We hire out kit to small ham makers for their busy season, and they keep asking for an air-powered table-top machine that grips the loose end of a stretch casing, pulls it tight round the ham, closes it with a U-shaped aluminium clip and trims the tail. Hams run from 60 to 200 mm across and up to 10 kg. I want at least 600 N of adjustable pull at 6 bar and at least 150 mm of take-up. Clips are the standard 14 mm wide, 17 mm high ones in 2.7 x 3 mm wire. It should hold 120 or more, and the closed height must adjust by at least 4 mm.

Customers have 5 to 7 bar air, but everything must stand 8. It gets washed daily and knocked about in vans. It has to fix to a 40 mm bench without drilling, and fit in 1,050 long x 600 deep x 1,100 mm above the bench with everything open. Two people carry it, so 40 kg at most. Parts that wear must come out with hand tools while it stays on the bench. Until the operator has both hands on the controls, no moving part he can reach may push harder than 150 N. Two-hand control to ISO 13851, please.

We'd take about 150 a year, at a build cost under €3,800. The maker is a small machining and sheet-metal shop. There's no money for moulds or casting patterns, and one fitter puts each machine together.

**Design reasoning**

## What the pull, the clip and the bench ask for

X runs along the pull, Y away from the operator, Z up from the bench. The worst loads come from the air supply:

- Casing pull: 686 N at 6 bar, 800 N at 7 bar.
- Jaw force: 1,125 N at 6 bar, 1,520 N at 8 bar.
- Clip closing: 2,828 N at 6 bar, 3,770 N at 8 bar.
- Ham on its support: 100 N. A hand on a control: 100 N.

At 150 machines a year with no tooling money, every made piece must come from stock sheet, plate, bar, tube, profile or wire. The cost aim also favours stock air cylinders wherever one fits.

## Main choices

| Choice | Loses | Wins |
|---|---|---|
| Pull cylinder | 32 bore, 12 rod: 691 mm² x 0.6 MPa = 415 N | 40 bore, 12 rod: 1,143 mm² x 0.6 = 686 N |
| Pull line | At casing height: the rod lies where the tail hangs out | 48 mm below the casing |
| Carriage guide | Two rods: more seats to ream parallel | One 20 mm rod and a sliding post |
| Jaw cylinder | 40 bore: about 700 N, needs friction of 0.49 | 50 bore: 1,125 N, needs 0.30 |
| Clip head | Solid block with a deep 3.2 mm slot: slow to cut | Three ground layers |
| Throat closure | Straight shutter: its guides collect fat | Pivoting gate |

## Pulling without jamming the carriage

The casing pulls 48 mm above the piston rod, so 800 N makes a couple of 38 Nm. Two acetal bushes with centres 65 mm apart take it at 590 N each, or 590 / (30 x 20) = 1 MPa mean pressure. On the guide rod, 38,400 Nmm / 780 mm³ gives at most 49 MPa. One rod is strong enough, at the price of friction in the bushes.

An acetal post under the carriage's front corner runs 0.1 mm above the base and stops the front from dipping. The piston rod joins through a flanged nut that floats 0.5 mm radially, so small misalignment hardly loads it. The clamp's weight behind the guide rod still puts an estimated 7 N on it. The 200 mm stroke covers the take-up.

## Holding a slippery tail

The tail is gripped on two faces. At 6 bar the jaws must hold up to 686 N with 1,125 N, so friction has to reach 686 / (2 x 1,125) = 0.30. Wet casing may not give that on flat faces. The fixed jaw therefore has five ribs, 1.5 mm high, that enter grooves in the moving jaw and bend the casing. The jaws close over 11 mm.

## A throat that opens and still guides a clip

The casing enters from the front, but the clip needs a channel with two walls. The gate forms the front wall. The throat's floor is an arc about the gate's pivot, so the gate sweeps it with 0.5 mm of room. Whether a thinner fold stays under the clip's front leg is to be tested.

The channel is 3.2 mm thick and 14.4 mm wide for a clip of 3 x 14 mm. The layers are laser-cut and ground, 7.5 / 3.2 / 7.5 mm. The throat makes the side plates a C-frame. At the die's notch 89 mm of plate remains behind the load: 3,770 N x 55 mm / 19,800 mm³ plus direct tension is about 13 MPa nominal.

Clips ride down a leaning rail under a sliding weight. The follower can stand 500 mm up the straight, which is 166 clips at 3 mm.

## Closing the clip and cutting the tail

Bending both legs takes about 2 x (190 MPa x 3 x 2.7² / 4) / 6 mm = 350 N, before friction and the squeeze on the casing. That squeeze is unknown, so I take an 80 bore, whose 2,357 N at 5 bar is over six times the bending force, and let a stop set the height, not the force; the thickest tail has still to be tried. A rod through the upper cap carries a locked nut, which sets the stroke from 67 to 72 mm. No plain stock cylinder has this stop and a saddle for the head plates, so this one is made.

Two M10 cross bolts tie the cylinder to the plates: 1,885 N / 58 mm² = 32 MPa of shear each. The closing force stays inside the head and doesn't load the bench.

A stock 25 bore cylinder pushes the blade 25 mm across the tail with 295 N. It cuts on the gripper's side of the clip, after the pull is vented. Whether the 245 N left at 5 bar cuts a slack, wet tail is to be tested.

## Keeping hands safe

With the gate open the carriage comes forward on 0.9 bar: 1,257 mm² x 0.09 = 113 N. Closing the gate presses a valve, and the jaws close on 0.9 bar: 177 N less 53 N of return spring, or 124 N. Full force needs both levers within 0.5 s, and held. They stand over 260 mm apart. One is pressed and the other lifted, so a forearm laid across them can't work both.

## Materials and processes

| Pieces | Material | Process and what it asks |
|---|---|---|
| Base | 304 | Sawn flat bar, drilled in a jig |
| Head plates, rail, panels | 304 | Laser; the head plates are also ground and reamed |
| Trough and stand | 304 | Laser, rolled or bent |
| Gate, latch, punch, knife | 420, hardened | Laser, then ground flat |
| Die | 420, hardened | Milled soft, ground to length |
| Carriage, jaws, caps, end plate | 6061-T6, hard anodised | Milled; related bores in one set-up |
| Guide rod, punch rods, coupling nut | 304 | Turned; rods ground |
| Bushes, post, stop guard | Acetal | Turned |
| Product plate, knife holder | Acetal | Milled |

Bought: three cylinders, valves, timer, regulators, gauge, fittings and a screw clamp for the bench.

## Air lines, assembly and service

Power hoses are 6 mm, pilots 4 mm. The jaw hose hangs in a free loop to follow the carriage; the pull hoses are tied. Most valves sit on a panel behind the head.

The fitter joins base, end plate, guide rod and pull cylinder, threads on the finished carriage, then adds the head with its gate. Latch, knife, die and punch cylinder follow, then magazine, controls, valves and trough. Three screws free the product plate, and the die pushes out. Four free the knife case. The punch comes out with its cylinder, after the magazine and controls are off.

## Check against the brief

| Target | Verdict |
|---|---|
| 600 N at 6 bar, adjustable | Missed at the casing: the piston gives 686 N, but with bush friction of 0.2 only 686 / (1 + 2 x 0.2 x 48 / 65) = 530 N arrives, and about 620 N at 7 bar. The pull cylinder must become a 50 bore with a 20 rod, held to 5 bar: 1,649 mm² x 0.5 MPa / 1.295 = 637 N, to be measured, since the bush friction is a guess and the piston's seals take some too; its return must then drop to 0.6 bar, or 118 N. Adjustable; the grip on a wet tail, which on 5 bar air, with 982 - 53 = 929 N on the jaws, needs friction of 825 / (2 x 929) = 0.44 if all 825 N of the new piston arrives, is to be tested |
| 150 mm take-up | Met: 200 mm |
| 60 to 200 mm hams | Met: the trough stands at 0 and then from 6 to 66 mm in steps of 10, which brings every size within 5 mm of the throat's height |
| 10 kg | Met: at the lowest setting the trough is on a stop. Raised, a wing nut's friction alone might let a ham drop on a hand, so the trough's two studs stand in pockets that slope down from the stand's slot. Ham and trough weigh 113 N; on the tip of a single tooth between pockets, 5 mm thick, 3 high and 6 long, that makes 113 x 6 / 7.5 = 90 MPa. A long ham with its weight over the trough's end, 87 mm from the studs, pushes them sideways with 100 x 87 / 30 = 290 N. On the pocket's slope that is 290 / 0.324, or about 900 N, some 1.2 mm from the upper tooth's root: 900 x 1.2 / 7.5 = 144 MPa, and 60 MPa of shear, less what the nut's friction takes; to be tested. Clamped in the slot itself, the trough still hangs by friction alone, so the operator must be told to seat both studs in pockets |
| 120 clips | Met: 166; feeding round the bend to be tested |
| 4 mm height adjustment | Met: 5 mm |
| 8 bar | To be tested: head and cross bolts hold by calculation, the made barrel's wall sees 0.8 x 80 / (2 x 7.5) = 4 MPa and the bought cylinders are rated 10 bar, but the fixed jaw's two M6 screws take 1,520 x 33 / (2 x 7.5) = 3,344 N each from the jaws alone, so their class and preload must be specified, and the valves' ratings are still to be confirmed |
| Space | Met: 930 long, about 545 deep with the gate open, 980 high |
| 40 kg | Met on estimate: 29.4 kg budgeted, 32.7 kg from the pieces; to be weighed |
| 40 mm bench, no drilling | Met: one screw clamp; its hold in hard use is to be tested |
| Wear parts by hand tools | Met for die, knife and punch; the carriage bushes need the head off and must be driven out, which is to be tested |
| 150 N | Missed: carriage and jaws stay at 113 and 124 N (the carriage at 118 N with the 50 bore), but punch and knife go home at full force when a lever is let go, and the gate can be opened during that return. A spring bolt must lock its latch, and air draw it only once both are home, so that the stop button, which dumps the air, doesn't free the gate; whether gate and guards keep fingers out is to be tested |
| ISO 13851 | Spacing against one hand met; timing, and cheating with hand and elbow of one arm, to be tested. The block is type IIIA; a risk assessment must show whether punch and knife call for a IIIB or IIIC block instead |
| Daily washing, van use | To be tested; the bench clamp and the jaw cylinder's circlip and spring aren't stainless and must be changed for ones that are |
| €3,800 | Not costed; plate layers and stock cylinders serve it, but pieces and fitting time must be priced before release |

Weak spots I accept, but for the bushes and the torn casing:

- A bush's end edge may reach its lasting stress near 700 N, which is 6 bar, or 4.2 bar with the 50 bore. That bore's 825 N is too much, so a wider carriage must set the bush centres at least 65 x 825 / 700 = 77 mm apart; wear then needs testing.
- A casing that tears at 6 bar with 40 mm of stroke left can throw an estimated 23 J into the pull cylinder's cushion, about ten times its rating for every stroke, and more if it tears earlier. That is tolerable only as a rare event, and nothing keeps it rare: a shock absorber on the end plate must catch the carriage first, sized for the 50 bore and for the hardest tear at any point of the pull. It may use some of the 50 mm of stroke to spare.
- The weight stops above the rail's bend, so about 30 clips stay there until more are loaded.
- The rail's top 300 mm carries no clips.

The model that follows doesn't have the 50 bore, the latch's bolt and the shock absorber yet. Each has a layout to be worked out: the guide rod leaves the bigger cylinder's nose nut only 64 mm, the bolt needs two valves that feel punch and knife home, and the absorber must suit the speed of the hardest tear. I hold back the model's release for all three: two protect the operator, and without the third the pull falls short. The wider carriage isn't drawn yet either, and must come with the 50 bore.

design.py (build123d, millimetres) builds the pieces and their assembly, and ends with product, the parts list, where each made piece names the folder of its shop programs. Its other words: bodies: what moves as one, the first standing still; joins: how the copies of a body hold; joints: a tree, each at 0 in the pose drawn; after: joints that move first; holds_by: the pair that keeps a setting, or hand, or load; flexible: thin and springy; stops: copies that meet at the end of a range; followers: pushed along until they touch; springs: their two ends; cables: drawn only; order: each copy with the way it comes from, and how far; show: about six seconds of the product at work; stands: false if it is held, hung or bolted down; mounted: what a wall, door or bench holds; prop: only held or worked on; in_place: wound, tied or threaded where it sits; carries: the load of its use; yearly: how many are made in a year; spec: the ratings, loads, sizes and flows of such a product; drives: what moves each axis; tools: tool points with their payload. Part 1 of 4:

FILE: design.py
"""Table-top pneumatic tensioning and clipping machine: gripper carriage, clip head, knife and valves."""
from math import asin, atan2, cos, degrees, hypot, radians, sin, sqrt, tan

from build123d import *


# ---- Standard sizes
PITCH = {4: 0.7, 5: 0.8, 6: 1, 8: 1.25, 10: 1.5, 12: 1.75}
CLEAR = {4: 4.5, 5: 5.5, 6: 6.6, 8: 9, 10: 11, 12: 13.5}
COUNTERBORE = {4: 8, 5: 10, 6: 11, 8: 15}
SUNK_HEAD = 2.24  # ISO 10642 head, in thread diameters
PORT_D, PORT_PITCH, PORT_DRILL, PORT_DEPTH = 9.728, 0.907, 8.8, 9  # G1/8
HOSE_D, PILOT_D = 6, 4
LEAD = 0.5  # lead-in chamfer
SEAL_SQUEEZE = 0.7
SEAL_LEAD_L, SEAL_LEAD_ANGLE = 2.5, 20  # lead-in for an O-ring, ISO 3601-2
SEAL_LEAD = SEAL_LEAD_L * tan(radians(SEAL_LEAD_ANGLE))

# ---- Base and end plate
BASE_L, BASE_W, BASE_T, BASE_EDGE_R = 575, 165, 10, 1.5
BASE_FRONT = -62
BASE_MID = BASE_FRONT + BASE_W / 2
BENCH_HOLES = [(199, BASE_MID + k * 66.5) for k in (-1, 1)]  # for M6 screws into a bench
END_T, END_H, END_TOP_W, END_R, END_CHAMFER = 20, 126, 140, 25, 1
END_SCREWS, END_SCREW_Z, END_SINK = [BASE_MID + 40 * (k - 1.5) for k in range(4)], 5.5, 4.5
END_DOWELS, END_DOWEL_IN = [BASE_MID + k * 40 for k in (-1, 1)], 10

# ---- Pull axis and guide
PULL_Z, PULL_STROKE = 70, 200
PULL_BORE, PULL_D, PULL_CAP_L, PULL_L = 40, 45, 24, 283
PULL_NECK_D, PULL_NECK_L, NOSE_D, NOSE_L, NOSE_PITCH = 41, 3.5, 38, 32, 1.5
PULL_SPIGOT, PULL_BUMPER, PULL_PORT_X, PULL_ROLL = 4, 2, 21, -20
PULL_PORTS = (-19, -PULL_L + PULL_CAP_L / 2)
PULL_REAR = -PULL_L + PULL_CAP_L + PULL_SPIGOT
PULL_FRONT = -PULL_NECK_L - PULL_CAP_L - PULL_SPIGOT
PULL_PISTON_L = PULL_FRONT - PULL_REAR - 2 * PULL_BUMPER - PULL_STROKE
PULL_ROD_D, PULL_ROD_OUT, ROD_END_D, ROD_END_L, ROD_END_PITCH = 12, 44.5, 10, 22, 1.25
RING_NUT_D, RING_NUT_T, RING_NUT_SLOTS, RING_NUT_TURN = 58, 11, 6, 6
TIE_X, TIE_W, TIE_T = -86, 8, 1.5
GUIDE_Y, GUIDE_SEAT, GUIDE_D, GUIDE_RECESS, GUIDE_THREAD = 42, 20, 19.95, 3, 28
BUSH_SEAT, BUSH_D, BUSH_BORE, BUSH_L = 24, 24.09, 20.15, 30  # the bore closes by 0.09 in its seat
BEAD_D, BEAD_GROOVE_D, BEAD_AT, BEAD_W = 24.7, 24.8, 2, 2.5  # a bead on the bush snaps into a groove

# ---- Carriage
CAR_X, CAR_W, CAR_T, CAR_FRONT, CAR_BACK = 50, 95, 30, -45, 75
CAR_NOSE_W, CAR_BEVEL = 10, 30
CAR_Z = PULL_Z - CAR_T / 2
CAR_TOP = CAR_Z + CAR_T
POST_AT, POST_D, POST_L = (22.5, -27.5), 25, CAR_Z - BASE_T - 0.1
POST_THREAD, POST_STUD_IN = 21, 12
KEEPER_W, KEEPER_T, KEEPER_HOLE, KEEPER_SCREW_Y = 60, 4, 17.2, 22.5
SPACER_W, SPACER_T = 15, 5
COUPLING_L, COUPLING_AF, COUPLING_HEX_L, COUPLING_D, FLANGE_D, FLANGE_T = 14.4, 14, 5, 16.2, 28, 4.6

# ---- Clamp
CLAMP_X, CLAMP_Z = 63, 33  # from the carriage's left face and top
CLAMP_BORE, CLAMP_W, CLAMP_L, CLAMP_R, CLAMP_HOLES, CLAMP_FRONT = 50, 64, 60, 6, 50, 45
CLAMP_BACK = CLAMP_FRONT + CLAMP_L
RIB_W, RIB_H, FLUTE_W, FLUTE_DEPTH, CLAMP_PORT, CLAMP_VENT, CLAMP_SINK = 20, 7, 18, 3, 8, 48, 7
CLAMP_ROD_D, CLAMP_ROD_OUT = 20, 7
CLAMP_PISTON, CLAMP_PISTON_L, COLLAR_AT, COLLAR_L, COLLAR_D = 8, 14, 45, 11, 52
BACK_T, FOOT_T = 25, 22
FOOT_L = CLAMP_BACK + BACK_T - CAR_BACK
FOOT_SCREW_X, FOOT_SINK, BACK_SCREW_X, M6_SINK = 22, 11, 8, 7
BLOCK_W, BLOCK_L, BLOCK_H, BLOCK_SCREW_Y = 9, 28, 10, 25
BLOCK_X = (CLAMP_W - BLOCK_W) / 2
SLIDE_GAP = 0.2
PUSHER_W, PUSHER_T, PUSHER_SHOULDER, PUSHER_H, PUSHER_RECESS = CLAMP_W - 2 * BLOCK_W - SLIDE_GAP, 16, 36, 50, 6
JAW_W, JAW_T, JAW_H, JAW_FACE_H, JAW_SLOPE, JAW_FACE = 40, 20, 70, 55, 12, 8
JAW_BACK = JAW_FACE + JAW_T
GROOVES, GROOVE_PITCH, GROOVE_D, GROOVE_DEPTH = 5, 7, 6, 1.8
JAW_NOTCH_W, JAW_NOTCH_DEPTH = 5, 3
JAW_SCREW_X, JAW_SCREW_Z, JAW_SINK = 7, 13, 7
FIXED_T, FIXED_H, FIXED_R, FIXED_FACE, FIXED_SCREW_X = 15, 50, 5, -3, 12
CREST_H, CREST_TOP, CREST_RAMP = 1.5, 43, 3.5  # ribs of the fixed jaw, which enter the moving jaw's grooves
FIXED_GROOVES = [GROOVE_PITCH * (k - GROOVES / 2) for k in range(GROOVES + 1)] + [-JAW_W / 2, JAW_W / 2]
FIXED_Y, JAW_DOWEL_IN = FIXED_FACE - FIXED_T / 2, 10
CLAMP_STROKE = JAW_FACE - FIXED_FACE
LEAD_IN_T, LEAD_IN_FROM, LEAD_IN_CORNER = 2, 52, 5
LEAD_IN_PATH = [17, (90, 2), 7.5, (60, 4), 5, (-130, 11.5), 9]  # straights, and bends as (angle, inner radius)
LEAD_IN_SCREW_X, LEAD_IN_SCREW_Z = 11, 59
WORK_Z = CAR_TOP + CLAMP_Z  # height of the casing

# ---- Clip head: side plate, channel plate, side plate
HEAD_X, SIDE_SHEET, CHANNEL_SHEET = 400, 8, 4
SIDE_T, CHANNEL_T, GROUND_T = 7.5, 3.2, 3.1  # as ground: side plates, channel, and the punch and gate in it
STACK_T = 2 * SIDE_T + CHANNEL_T
HEAD_MID, HEAD_RIGHT = HEAD_X + STACK_T / 2, HEAD_X + STACK_T
GUIDE_L = GUIDE_RECESS + HEAD_X + SIDE_T
HEAD_BACK, HEAD_SHOULDER, HEAD_NECK, HEAD_TOP = 100, 200, 256, 290
WINDOW_W, WINDOW_Z = 24, 205
NECK_R, THROAT_ROOF, BROW_Z = 4, 150, 168
CHANNEL_W, FEED_W, ENTRY_W, ENTRY_RAMP = 14.4, 14.8, 15.4, 6  # where the clips come in, the channel is wider than their window
STACK_DOWELS, CHANNEL_SCREWS = [(28, 244), (70, 48)], [(28, 190), (28, 88)]
CHEEK_DOWELS, CHEEK_SCREW = [(-30, 204), (-30, 244)], (-30, 224)
BAR_W, BAR_H, BAR_L, BAR_Y, BAR_BOLTS, BAR_SCREWS = 20, 25, 160, 19, 38, 70
BAR_X = (HEAD_X - BAR_W / 2, HEAD_RIGHT + BAR_W / 2)
DIE_W, DIE_Z, DIE_PLAY = 22, 100, 0.1
DIE_L = STACK_T - DIE_PLAY
CURL_R, CURL_D, CURL_SKEW = 6, 4, 17  # two skewed grooves side by side: each takes one leg from the channel and leads it past the other
CURL_OFFSET = CURL_R * sin(radians(CURL_SKEW))
CHUTE_FRONT, CHUTE_BACK, CHUTE_Z, CHUTE_H = -12, DIE_W / 2 + 0.4, 38, 30  # spent clips fall behind the gate's hub and leave through the left plate
PIVOT, PIVOT_D, GATE_T, GATE_HUB, GATE_TOP, GATE_OPEN = (-35, 60), 8, GROUND_T, 18, 171, 55
FLOOR_R = hypot(PIVOT[0], WORK_Z - PIVOT[1]) - NECK_R  # the throat's floor is an arc about the pivot
SWEEP_R = FLOOR_R + 0.5  # gate and lips sweep it clean
GATE_X = HEAD_MID - GATE_T / 2
GATE_REACH = hypot(-CHANNEL_W / 2 - PIVOT[0], GATE_TOP - PIVOT[1])
HANDLE, HANDLE_BOSS, KNOB_D = (-64, 182), 16.5, 25  # shut, the boss meets the channel cheek
PLATE_T, PLATE_R, PLATE_BACK, PLATE_SCREWS = 13, 5, 77, [(-12, 48), (62, 150), (28, 214)]  # the smooth face against which the product is drawn
HEAD_POCKETS, HEAD_POCKET_DEPTH = (23, 15), 8.5  # over the guide rod's bolt and the pivot
LIP_W, LIP_TOP, LIP_SCREWS = 26, 145, [(-24, 139), (-14, 139)]  # lips on the gate hold the casing back and guide the clip's front leg
LIP_T, LIP_RELIEF_W, LIP_RELIEF = HEAD_RIGHT + PLATE_T - GATE_X - GATE_T, 3.7, 0.3
SHIELD_Z, SHIELD_T, BLADE_WAY, BLADE_WAY_TOP = 102, 4, 3.5, 133
GUARD_LIP_T = SIDE_T - 0.2  # the left lip lies behind the face on which the blade slides, so that the edge passes it
STRIKER, STRIKER_L, STRIKER_BOSS = (-58, 230), 30, 9  # the gate valve's whole travel is the gate's last degree
COVER_T, COVER_FRONT, COVER_BACK, COVER_Z, COVER_SCREWS = 10, -70, 36, 202, [(-40, 250), (28, 214)]
COVER_X = HEAD_X - COVER_T
SHROUD_H, SHROUD_SLOT, ROD_WAY_W, ROD_WAY_DEPTH = 11, 8, 14, 1.5
LATCH_PIVOT, LATCH_STOP, LATCH_LIFT, LATCH_PLAY = (-21, 180), (-33, 181), 12, 0.5
LATCH_SHEET, LATCH_T, LATCH_SHOULDER, LATCH_L, LATCH_H = 6, 5.8, 6.1, 80, 14
SPRING_D, SPRING_WIRE, SPRING_COILS, SPRING_FREE, SPRING_L = 6, 0.8, 24, 52, 38  # 15 N as fitted: 360 N mm on the latch; over half of it stands in the cover's bore
SPRING_AT = (HEAD_X - 4.2, LATCH_PIVOT[0] - 24, LATCH_PIVOT[1] + 5)
TUBE_D, TUBE_WALL, TUBE_BORE = 12, 3, 6.1  # reamed, like its hole in the gate: the bolt centres the handle, on which the latch hooks

# ---- Punch cylinder
PUNCH_BORE, PUNCH_STROKE, BOX_W, BOX_R, TIE_BOLTS = 80, 70, 95, 10, 72
CAP_T, SADDLE_H, SADDLE_PLAY, SADDLE_LEAD, BARREL_L = 25, 30, 0.1, 1, 106
CROSS_BOLT_Y, CROSS_BOLT_D, CROSS_BOLT_L, CROSS_HEAD_WAY = 24, 10, 70, 17
BARREL_Z, COVER_TOP = HEAD_TOP + CAP_T, HEAD_TOP - SADDLE_H - 0.5
BARREL_TOP = BARREL_Z + BARREL_L
SPIGOT_D, SPIGOT_H = 79.9, 5
CAP_SEAL_D, SEAL_GROOVE, SEAL_GROOVE_DEPTH = 85, (84, 89.6), 1.6
ROD_D, ROD_HOLE, ROD_BUSH_D, ROD_BUSH_L, ROD_GLAND_D, ROD_SEAL_ROOM = 19.95, 20.5, 26, 15, 24.2, 3.3
AIR_WAY_D, AIR_WAY_Y = 6.6, 26
PISTON_D, PISTON_L, PISTON_BORE, BUMPER_T = 79.6, 22, 12.1, 2
PISTON_GROOVES = [(3, 5.2, 73.2), (11, 8.2, 76)]  # from the underside, width, root diameter: O-ring, guide ring
PISTON_SEAL_D, PISTON_SEAL_L, PISTON_SEAL_LEAD_L = 14.5, 2, 0.8  # gland of the stud's O-ring; the rod's shoulder keeps the ring past the lead-in
PISTON_MOUTH_D = PISTON_SEAL_D + 2 * PISTON_SEAL_LEAD_L * tan(radians(SEAL_LEAD_ANGLE))
PISTON_Z = BARREL_TOP - SPIGOT_H - BUMPER_T - PISTON_L
PUNCH_W, PUNCH_TIP, PUNCH_HOLLOW, FORK_DEPTH, FORK_PIN = 14, 191, 3, 16, 8
PUNCH_BEVEL, PUNCH_BEVEL_ANGLE = 0.7, 5  # the tip is thinner than one clip, and eases the next one back
ROD_Z = WINDOW_Z + PUNCH_STROKE + 3
ROD_L, STUD_D, STUD_L = PISTON_Z - ROD_Z, 12, 38
PUNCH_L = ROD_Z + FORK_DEPTH - PUNCH_TIP
GUARD_D, GUARD_WALL, GUARD_L, GUARD_RECESS, GUARD_VENT_D, GUARD_VENT_Z = 44, 3, 115, 5, 4.5, 9
GUARD_FLANGE_D, GUARD_SCREWS = 50, [(k * 15, k * 26) for k in (-1, 1)]
STOP_Z = BARREL_TOP + CAP_T - GUARD_RECESS + PUNCH_STROKE
STOP_D, STOP_T, STOP_SKIRT, STOP_AF, STOP_HEX_L = 34, 22, 8, 27, 10  # the nut sets the stroke from 67 to 72: the shut clip is 16 to 11 high
TAIL_THREAD, TAIL_PITCH, TAIL_THREAD_L, TAIL_L, TAIL_SOCKET = 16, 1.5, 32, 134, 20
TAIL_AF, TAIL_HEX_L, TAIL_TIP_D = 12, 7, 14
TAIL_SHOULDER = TAIL_L - TAIL_HEX_L - TAIL_THREAD_L

# ---- Knife
KNIFE_X, KNIFE_Z, KNIFE_STROKE, KNIFE_BORE = HEAD_X - 16, WORK_Z + 1, 25, 25
KNIFE_EDGE, KNIFE_L, KNIFE_W, KNIFE_T, KNIFE_BEVEL = 8, 52, 25, 2.5, 20
KNIFE_SHEET, KNIFE_PLAY = 3, 0.4
HOLDER_L, HOLDER_W, HOLDER_H, PEG_D, PEG_Z = 22, 24, 25.6, 6, 6.5
NUT_ROOM_L, NUT_ROOM_W, NUT_ROOM_DEPTH, ROD_SLOT_W, ROD_SLOT_DEPTH = 10.2, 21, 20.5, 10.6, 16.5
HOLDER_Y = KNIFE_EDGE + KNIFE_L - HOLDER_L / 2
HOLDER_FACE = HEAD_X - KNIFE_T - KNIFE_PLAY
CASE_FRONT, CASE_L, CASE_H, CASE_T, CASE_WALL, CASE_REAR_WALL, CASE_SINK = 6, 80, 46, 30, 3, 14, 6.5
CASE_POCKET, DRAIN_Y, DRAIN_L, DRAIN_W = HEAD_X - HOLDER_FACE + HOLDER_W + 0.1, 40, 36, 5.5
CASE_SCREWS = [(y, KNIFE_Z + dz) for y in (16, 64) for dz in (-17.5, 17.5)]
KNIFE_CYL_D, KNIFE_CYL_L, KNIFE_NOSE_D, KNIFE_NOSE_L, KNIFE_ROD_TIP, KNIFE_PORTS, NOSE_NUT_T = 27, 95, 22, 22, 50, (-9, -86), 8  # ISO 6432
KNIFE_CYL_Y = CASE_FRONT + CASE_L + NOSE_NUT_T

# ---- Clip rail and trough
CLIP_W, CLIP_H, CLIP_WIRE = 14, 17, 2.7  # the wire is 3 thick along the stick
RAIL_T, RAIL_W, RAIL_Z, RAIL_RUN, RAIL_R, RAIL_LEAN, RAIL_NOSE_H, RAIL_TOP = 8, 30, 186, 20, 55, 25, 22, 980
RAIL_BELLY_W, RAIL_TIP_W, RAIL_NOSE_L = 52, 25, SIDE_T - 0.4
RAIL_PLAY, RAIL_NOSE_PLAY = 0.5, 1  # in the stay's fork, and in the left plate, whose slot takes the sheet's scatter
STAY_T, STAY_W, STAY_SCREW_Y, STAY_FORK, STAY_ARM = 5, 54, 18, 18, (13, 35)
STAY_Z = BARREL_TOP + CAP_T
STICK_L, WEIGHT_L, WEIGHT_W, WEIGHT_BACK, WEIGHT_LEG, WEIGHT_SLOT_W = 420, 60, 20, 10, 18, RAIL_T + 0.6
TRACK_IN, TRACK_W, TRACK_ENDS, WEIGHT_PIN = 12, 8, (30, 530), 11.5  # the follower is captive: its cross pin runs in a slot of the rail
TROUGH_X, TROUGH_END = 453, 627  # raised, the trough stands 8 further left and still clears the foot bar's bolts
TROUGH_T, TROUGH_FLAT, TROUGH_R, TROUGH_ANGLE, TROUGH_RIM, TROUGH_WALL, TROUGH_CORNER = 3, 40, 80, 55, 14, 55, 10
TROUGH_L, TROUGH_Z, TROUGH_LIFT = TROUGH_END - TROUGH_X, WORK_Z - 100, 70  # it brings products from 200 down to 60 across within 5 of the throat's height
TROUGH_BACK = TROUGH_FLAT / 2 + TROUGH_R + TROUGH_T
TROUGH_STUDS = (TROUGH_R + 12, TROUGH_R + 42)
STAND_X, STAND_W, STAND_T, STAND_TOE, STAND_CORNER, STAND_SLOT_W = TROUGH_X + TROUGH_L / 2, 50, 5, 60, 6, 6.4
STAND_SCREWS = [(k * 14, 73) for k in (-1, 1)]
STAND_SLOT = (TROUGH_Z + TROUGH_STUDS[0] - BASE_T, TROUGH_Z + TROUGH_STUDS[1] + TROUGH_LIFT - BASE_T)
STAND_SEAT_IN, STAND_SEATS = 8, [STAND_SLOT[0] + 6 + 10 * k for k in range(10)]  # pockets beside the slot: at each height both studs, 30 apart, drop into one
STAND_H = STAND_SLOT[1] + 12
STAND_PATH = [TROUGH_BACK - STAND_T - STAND_TOE, (90, STAND_T), STAND_H - 2 * STAND_T]

# ---- Controls and valves
CONTROL_T, CONTROL_Z, CONTROL_SCREW_X, CONTROL_Y = 5, HEAD_TOP - SADDLE_H / 2, 28, BOX_W / 2
TUBE_L = CONTROL_Y - RAIL_T / 2
REGULATOR_X, TRIGGER_X, STOP_VALVE_X = 165, (500, 218), 555  # over 260 lie clear between the levers, ISO 13851
TRIGGER_TURNS = (0, 180)  # the right lever is pressed and the left one lifted, so that a forearm laid on both can't work them, ISO 13851
UNIT_X = (REGULATOR_X, *TRIGGER_X, STOP_VALVE_X)
UNIT_PORT_X, UNIT_SCREW_Z, TRIGGER_SWING, BUTTON_TRAVEL = 9, 15, 15, 6
PANEL_T, PANEL_FRONT, PANEL_BACK, PANEL_BOTTOM, PANEL_TOP = 3, 78, 322, 48, 250
PANEL_SCREWS = [(89, z) for z in (65, 125, 185)]
BLOCK_AT, VALVE_PITCH, VALVE_H, VALVE_T = (257, 130), 22, 66, 32
CLAMP_VALVE_AT, DISTRIBUTOR_AT, TWO_HAND_AT, DELAY_AT, SERVICE_AT = (204, 100), (130, STRIKER[1]), (170, 218), (160, 165), (298, 222)
BLOCK_SCREWS = [(BLOCK_AT[0] + y, BLOCK_AT[1] + z) for y in (-22, 22) for z in (-22, 22)]
CLAMP_VALVE_SCREWS, DISTRIBUTOR_SCREWS = [[(y + k * 7, z + k * 5) for k in (-1, 1)] for y, z in (CLAMP_VALVE_AT, DISTRIBUTOR_AT)]
TWO_HAND_SCREWS, DELAY_SCREWS = [[(y + k * 12, z) for k in (-1, 1)] for y, z in (TWO_HAND_AT, DELAY_AT)]
VALVE_SCREWS = BLOCK_SCREWS + CLAMP_VALVE_SCREWS + DISTRIBUTOR_SCREWS + TWO_HAND_SCREWS + DELAY_SCREWS
SERVICE_SCREWS = [(SERVICE_AT[0] + y, SERVICE_AT[1]) for y in (-17, 17)]
GATE_VALVE_Y, GATE_VALVE_L, GATE_VALVE_T, PLUNGER_TRAVEL = -49, 40, 23, 3
GATE_VALVE_SCREWS = [(y, STRIKER[1]) for y in (-31, -19)]
SOCKET_L = 8
ELBOW_H, ELBOW_L, ELBOW_TURN, FITTING_L = 18.5, 17, 68, 16

# ---- Table clamp
F_PAD = (210, -54.5)
F_TURN, F_THROAT, F_BAR_L, F_GRIP_L, TABLE_T = 28, 54, 130, 75, 40
F_ARM_DROP = 24
TABLE_Z = TABLE_T + F_ARM_DROP + F_GRIP_L  # all other heights count from the table top, under which the clamp's grip hangs

RIGHT, LEFT, BACK, FRONT, UP, DOWN = (1, 0, 0), (-1, 0, 0), (0, 1, 0), (0, -1, 0), (0, 0, 1), (0, 0, -1)
ON_FLOOR = (Align.CENTER, Align.CENTER, Align.MIN)
HANGING = (Align.CENTER, Align.CENTER, Align.MAX)


# ---------------------------------------------------------------- features
def at(x, y, z, way=UP):
    """A place whose z points along way."""
    return Location(Plane((x, y, z), z_dir=way))


def polar(centre, length, angle):
    return (centre[0] + length * cos(radians(angle)), centre[1] + length * sin(radians(angle)))


def round_corners(sketch, points):
    for x, y, radius in [p for p in points if len(p) == 3]:
        fillet(sketch.vertices().sort_by_distance((x, y, 0))[0], radius)


def outline(points, plane=Plane.XY):
    """A sketch through corners (x, y) or (x, y, radius)."""
    with BuildSketch(plane) as sketch:
        Polygon(*[p[:2] for p in points], align=None)
        round_corners(sketch, points)
    return sketch.sketch


def turn(*points):
    """Revolves a half section of (radius, z) about z."""
    revolve(outline(points, Plane.XZ), Axis.Z)


def strip(start, heading, thickness, path, plane):
    """The edge of a bent sheet from its middle line: straights, and bends (angle to the left, inner radius)."""
    with BuildSketch(plane) as sketch:
        with BuildLine():
            ends = []
            for side in (thickness / 2, -thickness / 2):
                point, way = polar(start, side, heading + 90), heading
                first = point
                for step in path:
                    if isinstance(step, tuple):
                        angle, radius = step
                        point = JernArc(point, polar((0, 0), 1, way), radius + thickness / 2 - side * angle / abs(angle), angle) @ 1
                        way += angle
                    else:
                        point = PolarLine(point, step, way) @ 1
                ends.append((first, point))
            for a, b in zip(*ends):
                Line(a, b)
        make_face()
    return sketch.sketch


def tapped(size, depth=None):
    Hole(size / 2, depth)
    if depth:
        Hole((size - PITCH[size]) / 2, depth + 3 * PITCH[size])


def clearance(size):
    Hole(CLEAR[size] / 2)


def counterbored(size, depth):
    CounterBoreHole(CLEAR[size] / 2, COUNTERBORE[size] / 2, depth)


def countersunk(size, depth=None):
    CounterSinkHole(CLEAR[size] / 2, SUNK_HEAD * size / 2, depth, counter_sink_angle=90)


def seat(d, depth=None):
    """A fitting bore with its lead-in."""
    Hole(d / 2, depth)
    Cone(d / 2, d / 2 + LEAD, LEAD, align=HANGING, mode=Mode.SUBTRACT)


def dowel_seat(d, depth, pilot=2):
    """A blind reamed hole; the dowel stops where the reamer ends."""
    seat(d, depth)
    Hole(d / 2 - 0.1, depth + pilot)


def spanner_hexagon(af, z, length):
    """Cuts six flats from z upward."""
    with BuildSketch(Plane.XY.offset(z)) as waste:
        Circle(2 * af)
        RegularPolygon(af / 2, 6, major_radius=False, mode=Mode.SUBTRACT)
    extrude(waste.sketch, length, mode=Mode.SUBTRACT)


def port():
    Hole(PORT_D / 2, PORT_DEPTH)
    Hole(PORT_DRILL / 2, PORT_DEPTH + 3)


def hose_socket(d=HOSE_D, length=SOCKET_L):
    """A push-in connector on a valve."""
    Cylinder(d / 2 + 2, length, align=ON_FLOOR)
    Cylinder(d / 2, length, align=ON_FLOOR, mode=Mode.SUBTRACT)


# ---------------------------------------------------------------- frame
def make_base():
    with BuildPart() as base:
        with BuildSketch(Plane.YZ):
            with Locations((BASE_MID, BASE_T / 2)):
                RectangleRounded(BASE_W, BASE_T, BASE_EDGE_R)
        extrude(amount=BASE_L)
        with Locations(*[at(0, y, END_SCREW_Z, LEFT) for y in END_SCREWS]):
            tapped(4, 11)
        with Locations(*[at(0, y, END_SCREW_Z, LEFT) for y in END_DOWELS]):
            dowel_seat(4, END_DOWEL_IN, pilot=0.5)
        with Locations(*[(x, BAR_Y + y) for x in BAR_X for y in (-BAR_SCREWS, BAR_SCREWS)], *[(STAND_X + x, y) for x, y in STAND_SCREWS]):
            tapped(6)
        with Locations(*BENCH_HOLES):
            clearance(6)
    return base.part


def make_end_plate():
    with BuildPart() as plate:
        extrude(outline([(BASE_FRONT, 0), (BASE_FRONT + BASE_W, 0), (BASE_MID + END_TOP_W / 2, END_H, END_R), (BASE_MID - END_TOP_W / 2, END_H, END_R)]), END_T)
        chamfer(plate.edges().group_by(Axis.Z)[0] + plate.edges().group_by(Axis.Z)[-1], END_CHAMFER)
        with Locations(at(0, PULL_Z, 0, DOWN)):
            seat(NOSE_D + 0.2)
        with Locations((GUIDE_Y, PULL_Z, END_T)):
            seat(GUIDE_SEAT, GUIDE_RECESS)
            clearance(12)
        with Locations(*[at(y, END_SCREW_Z, 0, DOWN) for y in END_SCREWS]):
            counterbored(4, END_SINK)
        with Locations(*[(y, END_SCREW_Z, END_T) for y in END_DOWELS]):
            seat(4.1, 8)
    return plate.part


def make_guide_rod():
    with BuildPart() as rod:
        Cylinder(GUIDE_D / 2, GUIDE_L, align=ON_FLOOR)
        chamfer(rod.edges().filter_by(GeomType.CIRCLE), LEAD)
        with Locations(at(0, 0, 0, DOWN), at(0, 0, GUIDE_L)):
            tapped(12, GUIDE_THREAD)
    return rod.part


# ---------------------------------------------------------------- carriage and clamp
def make_carriage():
    with BuildPart() as carriage:
        extrude(outline([(0, CAR_FRONT), (CAR_NOSE_W, CAR_FRONT), (CAR_W, CAR_FRONT + CAR_BEVEL), (CAR_W, CAR_BACK), (0, CAR_BACK)]), CAR_T)
        with Locations(at(0, GUIDE_Y, CAR_T / 2, LEFT), at(CAR_W, GUIDE_Y, CAR_T / 2, RIGHT)):
            seat(BUSH_SEAT)
            with Locations((0, 0, -BEAD_AT)):
                Cylinder(BEAD_GROOVE_D / 2, BEAD_W, align=HANGING, mode=Mode.SUBTRACT)
        with Locations(*[at(0, y, CAR_T / 2, LEFT) for y in (-KEEPER_SCREW_Y, KEEPER_SCREW_Y)]):
            tapped(6, 12.5)
        with Locations(*[at(CLAMP_X + x, CAR_BACK, CAR_T - FOOT_T / 2, BACK) for x in (-FOOT_SCREW_X, FOOT_SCREW_X)]):
            tapped(8, 13)
        with Locations(*[(CLAMP_X + x, BLOCK_SCREW_Y, CAR_T) for x in (-BLOCK_X, BLOCK_X)]):
            tapped(5, 11.5)
        with Locations(*[at(CLAMP_X + x, FIXED_Y, 0, DOWN) for x in (-FIXED_SCREW_X, FIXED_SCREW_X)]):
            counterbored(6, M6_SINK)
        with Locations((CLAMP_X, FIXED_Y, CAR_T)):
            dowel_seat(6, JAW_DOWEL_IN)  # dowel of the fixed jaw
        with Locations(at(*POST_AT, 0, DOWN)):
            tapped(8, 14)
    return carriage.part


def make_carriage_bush():
    with BuildPart() as bush:
        r, R = BUSH_BORE / 2, BUSH_D / 2
        bead = [(R, BEAD_AT + 0.2), (BEAD_D / 2, BEAD_AT + 0.2), (BEAD_D / 2, BEAD_AT + 1), (R, BEAD_AT + BEAD_W - 0.2)]
        turn((r, 0), (R, 0), *bead, (R, BUSH_L - LEAD), (R - LEAD, BUSH_L), (r + LEAD, BUSH_L), (r, BUSH_L - LEAD))
    return bush.part


def make_slide_post():
    with BuildPart() as post:
        Cylinder(POST_D / 2, POST_L, align=ON_FLOOR)
        chamfer(post.edges().sort_by(Axis.Z)[0], LEAD)
        with Locations((0, 0, POST_L)):
            tapped(8, POST_THREAD)
    return post.part


def make_coupling_nut():
    with BuildPart() as nut:
        r, neck = COUPLING_D / 2, COUPLING_L - FLANGE_T
        turn((ROD_END_D / 2, 0), (r - LEAD, 0), (r, LEAD), (r, neck), (FLANGE_D / 2, neck), (FLANGE_D / 2, COUPLING_L), (ROD_END_D / 2, COUPLING_L))
        spanner_hexagon(COUPLING_AF, 0, COUPLING_HEX_L)
    return nut.part


def make_keeper_plate():
    with BuildPart() as keeper:
        Box(KEEPER_W, CAR_T, KEEPER_T, align=ON_FLOOR)
        Hole(KEEPER_HOLE / 2)
        with GridLocations(2 * KEEPER_SCREW_Y, 0, 2, 1):
            clearance(6)
    return keeper.part


def make_keeper_spacer():
    with BuildPart() as spacer:
        Box(SPACER_W, CAR_T, SPACER_T, align=ON_FLOOR)
        clearance(6)
    return spacer.part


def make_cylinder_foot():
    with BuildPart() as foot:
        Box(CLAMP_W, FOOT_L, FOOT_T, align=(Align.CENTER, Align.MIN, Align.MAX))
        with Locations(*[at(x, FOOT_L, -FOOT_T / 2, BACK) for x in (-FOOT_SCREW_X, FOOT_SCREW_X)]):
            counterbored(8, FOOT_SINK)
        with Locations(*[at(x, FOOT_L - BACK_T / 2, -FOOT_T, DOWN) for x in (-BACK_SCREW_X, BACK_SCREW_X)]):
            counterbored(6, M6_SINK)
    return foot.part


def make_back_plate():
    with BuildPart() as plate:
        w = CLAMP_W / 2
        extrude(outline([(-w, -CLAMP_Z), (w, -CLAMP_Z), (w, w, CLAMP_R), (-w, w, CLAMP_R)]), -BACK_T)
        with GridLocations(CLAMP_HOLES, CLAMP_HOLES, 2, 2):
            tapped(6, 14)
        with Locations(*[at(x, -CLAMP_Z, -BACK_T / 2, FRONT) for x in (-BACK_SCREW_X, BACK_SCREW_X)]):
            tapped(6, 17)
    return plate.part


def make_guide_block():
    with BuildPart() as block:
        Box(BLOCK_W, BLOCK_L, BLOCK_H, align=(Align.CENTER, Align.MAX, Align.MIN))
        with Locations((0, BLOCK_SCREW_Y - CLAMP_FRONT, BLOCK_H)):
            clearance(5)
    return block.part


def make_pusher():
    with BuildPart() as pusher:
        w, top = PUSHER_W / 2, PUSHER_W / 2 - (PUSHER_H - PUSHER_SHOULDER)
        extrude(outline([(-w, SLIDE_GAP), (w, SLIDE_GAP), (w, PUSHER_SHOULDER), (top, PUSHER_H), (-top, PUSHER_H), (-w, PUSHER_SHOULDER)]), -PUSHER_T)
        with Locations((0, CLAMP_Z, 0)):
            countersunk(10)
        with Locations(at(0, CLAMP_Z, -PUSHER_T, DOWN)):
            seat(CLAMP_ROD_D + 0.1, PUSHER_RECESS)
        with Locations((-JAW_SCREW_X, JAW_SCREW_Z), (JAW_SCREW_X, JAW_SCREW_Z)):
            tapped(5)
    return pusher.part


def make_moving_jaw():
    with BuildPart() as jaw:
        side = [(-JAW_T, SLIDE_GAP), (0, SLIDE_GAP), (0, JAW_H - 1), (-1, JAW_H), (JAW_SLOPE - JAW_T, JAW_H), (-JAW_T, JAW_FACE_H)]
        extrude(outline(side, Plane.YZ), JAW_W / 2, both=True)
        with BuildSketch():
            with Locations((0, -JAW_T + GROOVE_DEPTH - GROOVE_D / 2)):
                with GridLocations(GROOVE_PITCH, 0, GROOVES, 1):
                    Circle(GROOVE_D / 2)
        extrude(amount=JAW_H, mode=Mode.SUBTRACT)
        with Locations((0, 0, CLAMP_Z)):
            Box(JAW_W, 2 * JAW_NOTCH_DEPTH, JAW_NOTCH_W, mode=Mode.SUBTRACT)
        with Locations(*[at(x, -JAW_T, JAW_SCREW_Z, FRONT) for x in (-JAW_SCREW_X, JAW_SCREW_X)]):
            counterbored(5, JAW_SINK)
        with Locations(*[at(x, 0, LEAD_IN_SCREW_Z, BACK) for x in (-LEAD_IN_SCREW_X, LEAD_IN_SCREW_X)]):
            tapped(4, 8)
    return jaw.part


def make_fixed_jaw():
    with BuildPart() as jaw:
        t = FIXED_T / 2
        side = [(-t, 0), (t + CREST_H, 0), (t + CREST_H, CREST_TOP), (t, CREST_TOP + CREST_RAMP, 9), (t, FIXED_H), (-t, FIXED_H, FIXED_R)]
        extrude(outline(side, Plane.YZ), JAW_W / 2, both=True)
        with Locations(*[(x, t + CREST_H - GROOVE_DEPTH + GROOVE_D / 2, CREST_TOP + CREST_RAMP) for x in FIXED_GROOVES]):
            Cylinder(GROOVE_D / 2, FIXED_H, align=HANGING, mode=Mode.SUBTRACT)
            Sphere(GROOVE_D / 2, mode=Mode.SUBTRACT)
        with Locations(*[at(x, 0, 0, DOWN) for x in (-FIXED_SCREW_X, FIXED_SCREW_X)]):
            tapped(6, 14)
        with Locations(at(0, 0, 0, DOWN)):
            seat(6.1, 12)  # slips on its dowel
    return jaw.part


def make_lead_in():
    with BuildPart() as sheet:
        extrude(strip((LEAD_IN_T / 2, LEAD_IN_FROM), 90, LEAD_IN_T, LEAD_IN_PATH, Plane.YZ), JAW_W / 2, both=True)
        fillet(sheet.edges().filter_by(lambda e: abs(e.length - LEAD_IN_T) < 1e-3).group_by(Axis.Y)[0], LEAD_IN_CORNER)
        with Locations(*[at(x, LEAD_IN_T, LEAD_IN_SCREW_Z, BACK) for x in (-LEAD_IN_SCREW_X, LEAD_IN_SCREW_X)]):
            Hole(CLEAR[4] / 2, 2 * LEAD_IN_T)
    return sheet.part


# ---------------------------------------------------------------- clip head
HEAD_REAR_EDGE = [(BASE_FRONT, BASE_T), (HEAD_BACK, BASE_T), (HEAD_BACK, HEAD_SHOULDER, 20), (BOX_W / 2, HEAD_NECK, 5)]
CHANNEL_TOP = HEAD_TOP - 0.5  # the cap seats on the side plates alone
GATE_EDGE = degrees(atan2(HANDLE[1] - PIVOT[1], HANDLE[0] - PIVOT[0]) - asin((GATE_HUB - HANDLE_BOSS) / hypot(HANDLE[0] - PIVOT[0], HANDLE[1] - PIVOT[1])))
CLAMPING_BOLTS = [(BAR_Y + y, BASE_T + BAR_H / 2) for y in (-BAR_BOLTS, BAR_BOLTS)]
CHEEK_BOLT, CHANNEL_BOLT = (-CROSS_BOLT_Y, CONTROL_Z), (CROSS_BOLT_Y, CONTROL_Z)
STACK_SCREWS = [*CHANNEL_SCREWS, CHEEK_SCREW]
NECK_FOOT = polar(PIVOT, FLOOR_R, degrees(atan2(WORK_Z - PIVOT[1], -PIVOT[0])))  # where the floor runs into the round of the neck
NOTCH_W, NOTCH_TOP = DIE_W / 2 + DIE_PLAY, WORK_Z + DIE_PLAY


def over_pivot(y, radius):
    return (y, PIVOT[1] + sqrt(radius**2 - (y - PIVOT[0]) ** 2))


def throat_outline(*corners):
    """A plate through these corners, from its foot round the back to its top, with the throat in its front edge."""
    horn = over_pivot(BASE_FRONT, FLOOR_R)
    corners = [(*horn, 8), *corners, (-BOX_W / 2, BROW_Z, 10), (-WINDOW_W / 2, THROAT_ROOF, 20), (NECK_R, THROAT_ROOF, NECK_R), (NECK_R, WORK_Z)]
    with BuildSketch() as sketch:
        with BuildLine():
            Polyline(*[c[:2] for c in corners])
            RadiusArc(corners[-1], NECK_FOOT, NECK_R)
            RadiusArc(NECK_FOOT, horn, -FLOOR_R)
        make_face()
        round_corners(sketch, corners)
    return sketch.sketch


def from_left(*points):
    return Locations(*[at(y, z, 0, DOWN) for y, z in points])


def side_plate():
    """What both side plates share: the throat, the die's notch, the window for the punch rod, and the bolt holes."""
    w = WINDOW_W / 2
    extrude(throat_outline(*HEAD_REAR_EDGE, (BOX_W / 2, HEAD_TOP), (w, HEAD_TOP), (w, WINDOW_Z, 2), (-w, WINDOW_Z, 2), (-w, HEAD_TOP), (-BOX_W / 2, HEAD_TOP)), SIDE_T)
    extrude(outline([(-NOTCH_W, DIE_Z), (NOTCH_W, DIE_Z), (NOTCH_W, NOTCH_TOP), (0, NOTCH_TOP), (-NOTCH_W, NOTCH_TOP + 5)]), SIDE_T, mode=Mode.SUBTRACT)
    with Locations(*CLAMPING_BOLTS):
        clearance(8)
    with from_left(CHEEK_BOLT, CHANNEL_BOLT):
        seat(CROSS_BOLT_D + 0.1)  # jigged from the top edge


def make_left_plate():
    with BuildPart() as plate:
        side_plate()
        with BuildSketch():
            with Locations((0, RAIL_Z + CLIP_WIRE + 0.5)):
                Rectangle(FEED_W, CLIP_H + 1, align=(Align.CENTER, Align.MAX))
            with Locations((0, RAIL_Z)):
                Rectangle(RAIL_T + RAIL_NOSE_PLAY, RAIL_NOSE_H, align=(Align.CENTER, Align.MAX))
            with Locations((CHUTE_FRONT, CHUTE_Z - 1)):
                RectangleRounded(CHUTE_BACK - CHUTE_FRONT, CHUTE_H, 3, align=Align.MIN)
        extrude(amount=SIDE_T, mode=Mode.SUBTRACT)
        with from_left((GUIDE_Y, PULL_Z)):
            seat(GUIDE_SEAT)
        with from_left(*STACK_DOWELS, *CHEEK_DOWELS):
            seat(6)
        with from_left(LATCH_STOP):
            seat(4)
        with Locations(*PANEL_SCREWS, PIVOT):
            tapped(6)
        with Locations(*STACK_SCREWS, *COVER_SCREWS, LATCH_PIVOT):
            tapped(5)
        with Locations(*CASE_SCREWS):
            tapped(4)
    return plate.part


def make_right_plate():
    with BuildPart() as plate:
        side_plate()
        extrude(outline([(NECK_R, NOTCH_TOP), (CHANNEL_W / 2, NOTCH_TOP), (NECK_R, NOTCH_TOP + 7)]), SIDE_T, mode=Mode.SUBTRACT)  # frees the tip of the shut clip's leg
        with Locations((GUIDE_Y, PULL_Z)):
            clearance(12)
        with Locations((*PIVOT, SIDE_T)):
            seat(PIVOT_D + 0.1)
        with from_left(*STACK_DOWELS, *CHEEK_DOWELS):
            seat(6.1)
        with Locations(*PANEL_SCREWS):
            clearance(6)
        with Locations(*PLATE_SCREWS):
            tapped(5)
        with Locations(*[(y, z, SIDE_T) for y, z in STACK_SCREWS]):
            countersunk(5)
    return plate.part


def make_channel_plate():
    with BuildPart() as plate:
        c, entry = CHANNEL_W / 2, ENTRY_W / 2
        heel = polar(PIVOT, GATE_HUB, GATE_EDGE + GATE_OPEN + 90)  # the open gate lies on the ramp from here
        ramp = (BASE_FRONT, heel[1] + (BASE_FRONT - heel[0]) * tan(radians(GATE_EDGE + GATE_OPEN)))
        channel = [(entry + 1, WINDOW_Z), (entry, WINDOW_Z - 2), (entry, GATE_TOP), (c, GATE_TOP - ENTRY_RAMP), (c, NOTCH_TOP + 0.3)]
        chute = [(CHUTE_BACK, NOTCH_TOP + 0.3), (CHUTE_BACK, CHUTE_Z, 3), (CHUTE_FRONT, CHUTE_Z), PIVOT]
        extrude(outline(HEAD_REAR_EDGE + [(BOX_W / 2, CHANNEL_TOP), (WINDOW_W / 2, CHANNEL_TOP), (WINDOW_W / 2, WINDOW_Z), *channel, *chute, heel, ramp]), CHANNEL_T)
        with Locations(PIVOT):
            Hole(GATE_HUB + 1)
        with Locations((GUIDE_Y, PULL_Z)):
            clearance(12)
        with Locations(*CLAMPING_BOLTS):
            clearance(8)
        with Locations(CHANNEL_BOLT):
            clearance(CROSS_BOLT_D)
        with from_left(*STACK_DOWELS):
            seat(6.1)
        with Locations(*PANEL_SCREWS):
            clearance(6)
        with Locations(*CHANNEL_SCREWS):
            clearance(5)
    return plate.part


def make_channel_cheek():
    with BuildPart() as cheek:
        w, c = WINDOW_W / 2, ENTRY_W / 2
        extrude(outline([(-BOX_W / 2, BROW_Z), (-c, BROW_Z), (-c, WINDOW_Z - 2), (-c - 1, WINDOW_Z), (-w, WINDOW_Z), (-w, CHANNEL_TOP), (-BOX_W / 2, CHANNEL_TOP)]), CHANNEL_T)
        with Locations(PIVOT):
            Cylinder(GATE_REACH + 1, CHANNEL_T, align=ON_FLOOR, mode=Mode.SUBTRACT)
        with Locations(CHEEK_BOLT):
            clearance(CROSS_BOLT_D)
        with from_left(*CHEEK_DOWELS):
            seat(6.1)
        with Locations(CHEEK_SCREW):
            clearance(5)
    return cheek.part


def rod_way():
    """Room for the punch rod, which is wider than the plate stack, in the face at z = 0."""
    with BuildSketch() as way:
        with Locations((0, HEAD_TOP)):
            RectangleRounded(ROD_WAY_W, 2 * (HEAD_TOP - WINDOW_Z + 0.5), 3.1)
    extrude(way.sketch, ROD_WAY_DEPTH, both=True, mode=Mode.SUBTRACT)


def make_product_plate():
    """Covers the bolt heads and the rod's window on the product's side, and keeps the die in."""
    with BuildPart() as plate:
        foot, r = BASE_T + BAR_H + 1, PLATE_R + 3
        extrude(throat_outline((BASE_FRONT, foot, r), (PLATE_BACK, foot, r), (PLATE_BACK, HEAD_SHOULDER + 24, r), (BOX_W / 2 - 4, COVER_TOP, r), (-BOX_W / 2, COVER_TOP, r)), PLATE_T)
        fillet(plate.edges().group_by(Axis.Z)[-1], PLATE_R)
        rod_way()
        with from_left((GUIDE_Y, PULL_Z)):
            Hole(HEAD_POCKETS[0] / 2, HEAD_POCKET_DEPTH)
        with from_left(PIVOT):
            Hole(HEAD_POCKETS[1] / 2, HEAD_POCKET_DEPTH)
        with Locations(*[(y, z, PLATE_T) for y, z in PLATE_SCREWS]):
            countersunk(5)
    return plate.part


def make_window_cover():
    """Shuts the rod's window on the gripper's side, holds the latch spring, and carries the gate valve, whose plunger it shrouds."""
    with BuildPart() as cover:
        extrude(outline([(COVER_FRONT, COVER_Z + 5, 3), (SPRING_AT[1] - 6, COVER_Z, 5), (COVER_BACK, COVER_Z, 5), (COVER_BACK, COVER_TOP, 5), (-BOX_W / 2, COVER_TOP, 5), (COVER_FRONT, STRIKER[1] + 14, 3)]), -COVER_T - SHROUD_H)
        with Locations((GATE_VALVE_Y - 1, STRIKER[1], -COVER_T)):
            Box(2 * BOX_W, 2 * BOX_W, SHROUD_H, align=(Align.MIN, Align.CENTER, Align.MAX), mode=Mode.SUBTRACT)
        way = [over_pivot(COVER_FRONT - 1, hypot(STRIKER[0] - PIVOT[0], STRIKER[1] - PIVOT[1])), STRIKER, (GATE_VALVE_Y + 4, STRIKER[1], SHROUD_SLOT / 2 - 0.5)]
        lower, upper = [[(y, z + k * SHROUD_SLOT / 2, *r) for y, z, *r in way] for k in (-1, 1)]
        extrude(outline(lower + upper[::-1]), -COVER_T - SHROUD_H, mode=Mode.SUBTRACT)
        rod_way()
        with Locations(at(SPRING_AT[1], SPRING_AT[2], SPRING_AT[0] - HEAD_X, FRONT)):
            Hole(SPRING_D / 2 + 0.15, SPRING_L)
        with Locations(*COVER_SCREWS):
            clearance(5)
        with Locations(*GATE_VALVE_SCREWS):
            tapped(4)
    return cover.part


def make_gate():
    with BuildPart() as gate:
        with BuildSketch() as sketch:
            with BuildLine():
                shut, c = (PIVOT[0] + GATE_HUB, PIVOT[1]), CHANNEL_W / 2
                crook, beak = [over_pivot(y, SWEEP_R) for y in (shut[0], -c)]
                neck, lead = [over_pivot(y, GATE_REACH) for y in (HANDLE[0] + HANDLE_BOSS, -c - 1)]
                low, high = polar(PIVOT, GATE_HUB, GATE_EDGE + 90), polar(HANDLE, HANDLE_BOSS, GATE_EDGE + 90)
                ear = [polar(STRIKER, STRIKER_BOSS, angle) for angle in (0, 90, 165)]
                Line(shut, crook)
                RadiusArc(crook, beak, SWEEP_R)
                Polyline(beak, (-c, GATE_TOP - 3), lead)
                RadiusArc(lead, neck, -GATE_REACH)
                Polyline(neck, polar(HANDLE, HANDLE_BOSS, 0), ear[0])
                ThreePointArc(*ear)
                Polyline(ear[2], high, low)
                ThreePointArc(low, polar(PIVOT, GATE_HUB, -90), shut)
            make_face()
            round_corners(sketch, [(*high, HANDLE_BOSS), (*crook, 1.5)])
        extrude(amount=GATE_T)
        with Locations(PIVOT):
            Hole(PIVOT_D / 2 + 0.05)
        with Locations(HANDLE):
            Hole(TUBE_BORE / 2)
        with Locations(STRIKER):
            tapped(5)
        with Locations(*LIP_SCREWS):
            clearance(4)
    return gate.part


GUARD_BOSS = GUARD_LIP_T + BLADE_WAY


def lip(thickness):
    """What both lips share: a nose at the neck's radius, a sole that follows the throat's floor, and the relief for the clip's leg."""
    with BuildSketch() as sketch:
        with BuildLine():
            nose, heel = [over_pivot(y, SWEEP_R) for y in (-NECK_R, -NECK_R - LIP_W)]
            Polyline(nose, (nose[0], LIP_TOP), (heel[0], LIP_TOP), heel)
            RadiusArc(heel, nose, SWEEP_R)
        make_face()
    extrude(sketch.sketch, thickness, dir=UP)
    with Locations((-NECK_R, LIP_TOP)):
        Box(2 * LIP_RELIEF_W, LIP_TOP, 2 * LIP_RELIEF, mode=Mode.SUBTRACT)


def make_gate_lip():
    with BuildPart() as part:
        lip(LIP_T)
        fillet(part.edges().group_by(Axis.Z)[-1].sort_by(Axis.X)[-1], PLATE_R)
        with from_left(*LIP_SCREWS):
            tapped(4, 9)
    return part.part


def make_knife_guard():
    """The gate's left lip, with a shield behind which the blade runs."""
    with BuildPart() as guard:
        lip(-GUARD_BOSS)
        front = -NECK_R - LIP_W
        with Locations((front, BLADE_WAY_TOP, -GUARD_LIP_T)):
            Box(LIP_W, LIP_TOP - SHIELD_Z, BLADE_WAY, align=(Align.MIN, Align.MAX, Align.MAX), mode=Mode.SUBTRACT)
        extrude(outline([(-NECK_R, SHIELD_Z, 4), (-NECK_R, LIP_TOP), (front, LIP_TOP), (front, SHIELD_Z, 4)], Plane.XY.offset(-GUARD_BOSS)), -SHIELD_T)
        with Locations(*LIP_SCREWS):
            clearance(4)
    return guard.part


def make_latch():
    with BuildPart() as latch:
        hook, under = HANDLE[0] - TUBE_D / 2 - LATCH_PLAY - LATCH_PIVOT[0], HANDLE[1] + TUBE_D / 2 + LATCH_PLAY - LATCH_PIVOT[1]
        stop, (y, z) = about(LATCH_PIVOT, [LATCH_STOP, SPRING_AT[1:]])
        spring_seat = [(y + 4.5, 8), (y + 3.5, z), (y - 3.5, z), (y - 7, LATCH_H, 2)]
        tail = [(-LATCH_L, LATCH_H, 2), (-LATCH_L, under, 2), (hook - 18, under), (hook - 2, -0.5), (hook, -0.5), (hook, under, 1)]
        extrude(outline([(8, -8, 7), (8, 8, 7), *spring_seat, *tail, (y - 12, under, 2), (y - 5, -3, 4), (stop[0] - 3, -8, 6)]), LATCH_T)
        with BuildSketch():
            slack = degrees(0.15 / hypot(*stop))
            SlotArc(CenterArc((0, 0), hypot(*stop), degrees(atan2(stop[1], stop[0])) + slack, LATCH_LIFT - 2 * slack, mode=Mode.PRIVATE), 4.3)  # round the stop pin
        extrude(amount=LATCH_T, mode=Mode.SUBTRACT)
        Hole(3.55)
    return latch.part


def make_latch_spring():
    with BuildPart() as spring:
        Cylinder(SPRING_D / 2, SPRING_L, align=ON_FLOOR)
        Hole(SPRING_D / 2 - SPRING_WIRE)
    return spring.part

def make_spacer_tube():
    with BuildPart() as tube:
        Cylinder(TUBE_D / 2, TUBE_L, align=ON_FLOOR)
        Hole(TUBE_BORE / 2)
    return tube.part


def make_die():
    """Reaches through the plate stack; with the product plate off, it pushes out to the right."""
    with BuildPart() as die:
        with BuildSketch() as side:
            with BuildLine():
                w, nose = DIE_W / 2, over_pivot(-DIE_W / 2, FLOOR_R)
                Polyline(nose, (-w, DIE_Z), (w, DIE_Z), (w, WORK_Z), (NECK_R, WORK_Z))
                RadiusArc((NECK_R, WORK_Z), NECK_FOOT, NECK_R)
                RadiusArc(NECK_FOOT, nose, -FLOOR_R)
            make_face()
            chamfer(side.vertices().group_by(Axis.Y)[0] + side.vertices().group_by(Axis.X)[-1].sort_by(Axis.Y)[-1:], LEAD)
        extrude(amount=DIE_L / 2, both=True)
        for k in (-1, 1):
            plane = Plane((0, WORK_Z, k * CURL_OFFSET), x_dir=(cos(radians(CURL_SKEW)), 0, sin(radians(CURL_SKEW))), z_dir=FRONT)
            with BuildSketch(plane) as groove:
                Rectangle(CURL_R, CURL_D, align=(Align.MIN, Align.CENTER))
                with Locations((CURL_R, 0)):
                    Circle(CURL_D / 2)
            revolve(groove.sketch, Axis(plane.origin, plane.y_dir), mode=Mode.SUBTRACT)
    return die.part


def make_punch():
    with BuildPart() as punch:
        with BuildSketch():
            Rectangle(PUNCH_W, PUNCH_L, align=(Align.CENTER, Align.MIN))
            with Locations((0, PUNCH_HOLLOW - CLIP_W / 2)):
                Circle(CLIP_W / 2, mode=Mode.SUBTRACT)
        extrude(amount=GROUND_T)
        run = PUNCH_BEVEL / tan(radians(PUNCH_BEVEL_ANGLE))
        side = [(0, PUNCH_BEVEL), (run, 0), (PUNCH_L, 0), (PUNCH_L, GROUND_T), (run, GROUND_T), (0, GROUND_T - PUNCH_BEVEL)]
        extrude(outline(side, Plane.YZ), PUNCH_W, both=True, mode=Mode.INTERSECT)
        with Locations((0, PUNCH_L - FORK_DEPTH + FORK_PIN)):
            Hole(3.15)
    return punch.part


def make_foot_bar():
    with BuildPart() as bar:
        Box(BAR_W, BAR_L, BAR_H, align=ON_FLOOR)
        with Locations(*[at(BAR_W / 2, y, BAR_H / 2, RIGHT) for y in (-BAR_BOLTS, BAR_BOLTS)]):
            clearance(8)
        with Locations(*[(0, y, BAR_H) for y in (-BAR_SCREWS, BAR_SCREWS)]):
            counterbored(6, M6_SINK)
    return bar.part


def cylinder_cap():
    """What both caps share: a spigot above z = 0, a seal groove, bush seat and air port."""
    with BuildSketch() as groove:
        Circle(SEAL_GROOVE[1] / 2)
        Circle(SEAL_GROOVE[0] / 2, mode=Mode.SUBTRACT)
    extrude(groove.sketch, -SEAL_GROOVE_DEPTH, mode=Mode.SUBTRACT)
    turn((0, 0), (SPIGOT_D / 2, 0), (SPIGOT_D / 2, SPIGOT_H - LEAD), (SPIGOT_D / 2 - LEAD, SPIGOT_H), (0, SPIGOT_H))
    with Locations((0, 0, SPIGOT_H)):
        seat(ROD_BUSH_D, ROD_BUSH_L)
        Hole(ROD_GLAND_D / 2, ROD_BUSH_L + ROD_SEAL_ROOM)
        Hole(ROD_HOLE / 2)
    with Locations((0, AIR_WAY_Y, SPIGOT_H)):
        Hole(AIR_WAY_D / 2, SPIGOT_H + CAP_T / 2 + AIR_WAY_D / 2 + 1)
    with Locations(at(0, BOX_W / 2, -CAP_T / 2, BACK)):
        port()
        Hole(CLEAR[5] / 2, BOX_W / 2 - AIR_WAY_Y)


def make_lower_cap():
    with BuildPart() as cap:
        with BuildSketch():
            RectangleRounded(BOX_W, BOX_W, BOX_R)
        extrude(amount=-CAP_T - SADDLE_H)
        left, right, mouth = -STACK_T / 2 - SADDLE_PLAY, STACK_T / 2, -CAP_T - SADDLE_H
        slot = [(left, -CAP_T), (left, mouth + SADDLE_LEAD), (left - SADDLE_LEAD, mouth), (right + SADDLE_LEAD, mouth), (right, mouth + SADDLE_LEAD), (right, -CAP_T)]
        extrude(outline(slot, Plane.XZ), BOX_W, both=True, mode=Mode.SUBTRACT)
        cylinder_cap()
        with GridLocations(TIE_BOLTS, TIE_BOLTS, 2, 2):
            tapped(8, 21)
        with Locations(*[at(-BOX_W / 2, y, CONTROL_Z - BARREL_Z, LEFT) for y in (-CROSS_BOLT_Y, CROSS_BOLT_Y)]):
            CounterBoreHole(CROSS_BOLT_D / 2 + 0.05, CROSS_HEAD_WAY / 2, BOX_W / 2)  # the heads pass the left cheek and clamp the plates to the right one
        with Locations(*[at(x, BOX_W / 2, CONTROL_Z - BARREL_Z, BACK) for x in (-CONTROL_SCREW_X, CONTROL_SCREW_X)]):
            tapped(5, 10.5)
    return cap.part


def make_upper_cap():
    with BuildPart() as cap:
        with BuildSketch():
            RectangleRounded(BOX_W, BOX_W, BOX_R)
        extrude(amount=-CAP_T)
        chamfer(cap.edges().group_by(Axis.Z)[0], 2)
        cylinder_cap()
        with GridLocations(TIE_BOLTS, TIE_BOLTS, 2, 2):
            clearance(8)
        with Locations(at(0, 0, -CAP_T, DOWN)):
            seat(GUARD_FLANGE_D + 0.2, GUARD_RECESS)
        with Locations(*[at(-x, y, -CAP_T, DOWN) for x, y in GUARD_SCREWS]):
            tapped(5, 12.5)
        with Locations(*[at(TIE_BOLTS / 2, y, -CAP_T, DOWN) for y in (-STAY_SCREW_Y, STAY_SCREW_Y)]):
            tapped(8, 14)
    return cap.part


def make_punch_barrel():
    with BuildPart() as barrel:
        with BuildSketch():
            RectangleRounded(BOX_W, BOX_W, BOX_R)
        extrude(amount=BARREL_L)
        Hole(PUNCH_BORE / 2)
        with Locations(at(0, 0, 0, DOWN), at(0, 0, BARREL_L)):
            Cone(PUNCH_BORE / 2, PUNCH_BORE / 2 + SEAL_LEAD, SEAL_LEAD_L, align=HANGING, mode=Mode.SUBTRACT)
        with GridLocations(TIE_BOLTS, TIE_BOLTS, 2, 2):
            clearance(8)
    return barrel.part


def make_punch_piston():
    with BuildPart() as piston:
        R = PISTON_D / 2
        grooves = [p for z, w, d in PISTON_GROOVES for p in ((R, z), (d / 2, z), (d / 2, z + w), (R, z + w))]
        turn((0, 0), (R - LEAD, 0), (R, LEAD), *grooves, (R, PISTON_L - LEAD), (R - LEAD, PISTON_L), (0, PISTON_L))
        with Locations(at(0, 0, 0, DOWN)):
            CounterBoreHole(PISTON_BORE / 2, PISTON_SEAL_D / 2, PISTON_SEAL_L)  # the seal lies on the plain part of the stud
            Cone(PISTON_SEAL_D / 2, PISTON_MOUTH_D / 2, PISTON_SEAL_LEAD_L, align=HANGING, mode=Mode.SUBTRACT)
    return piston.part
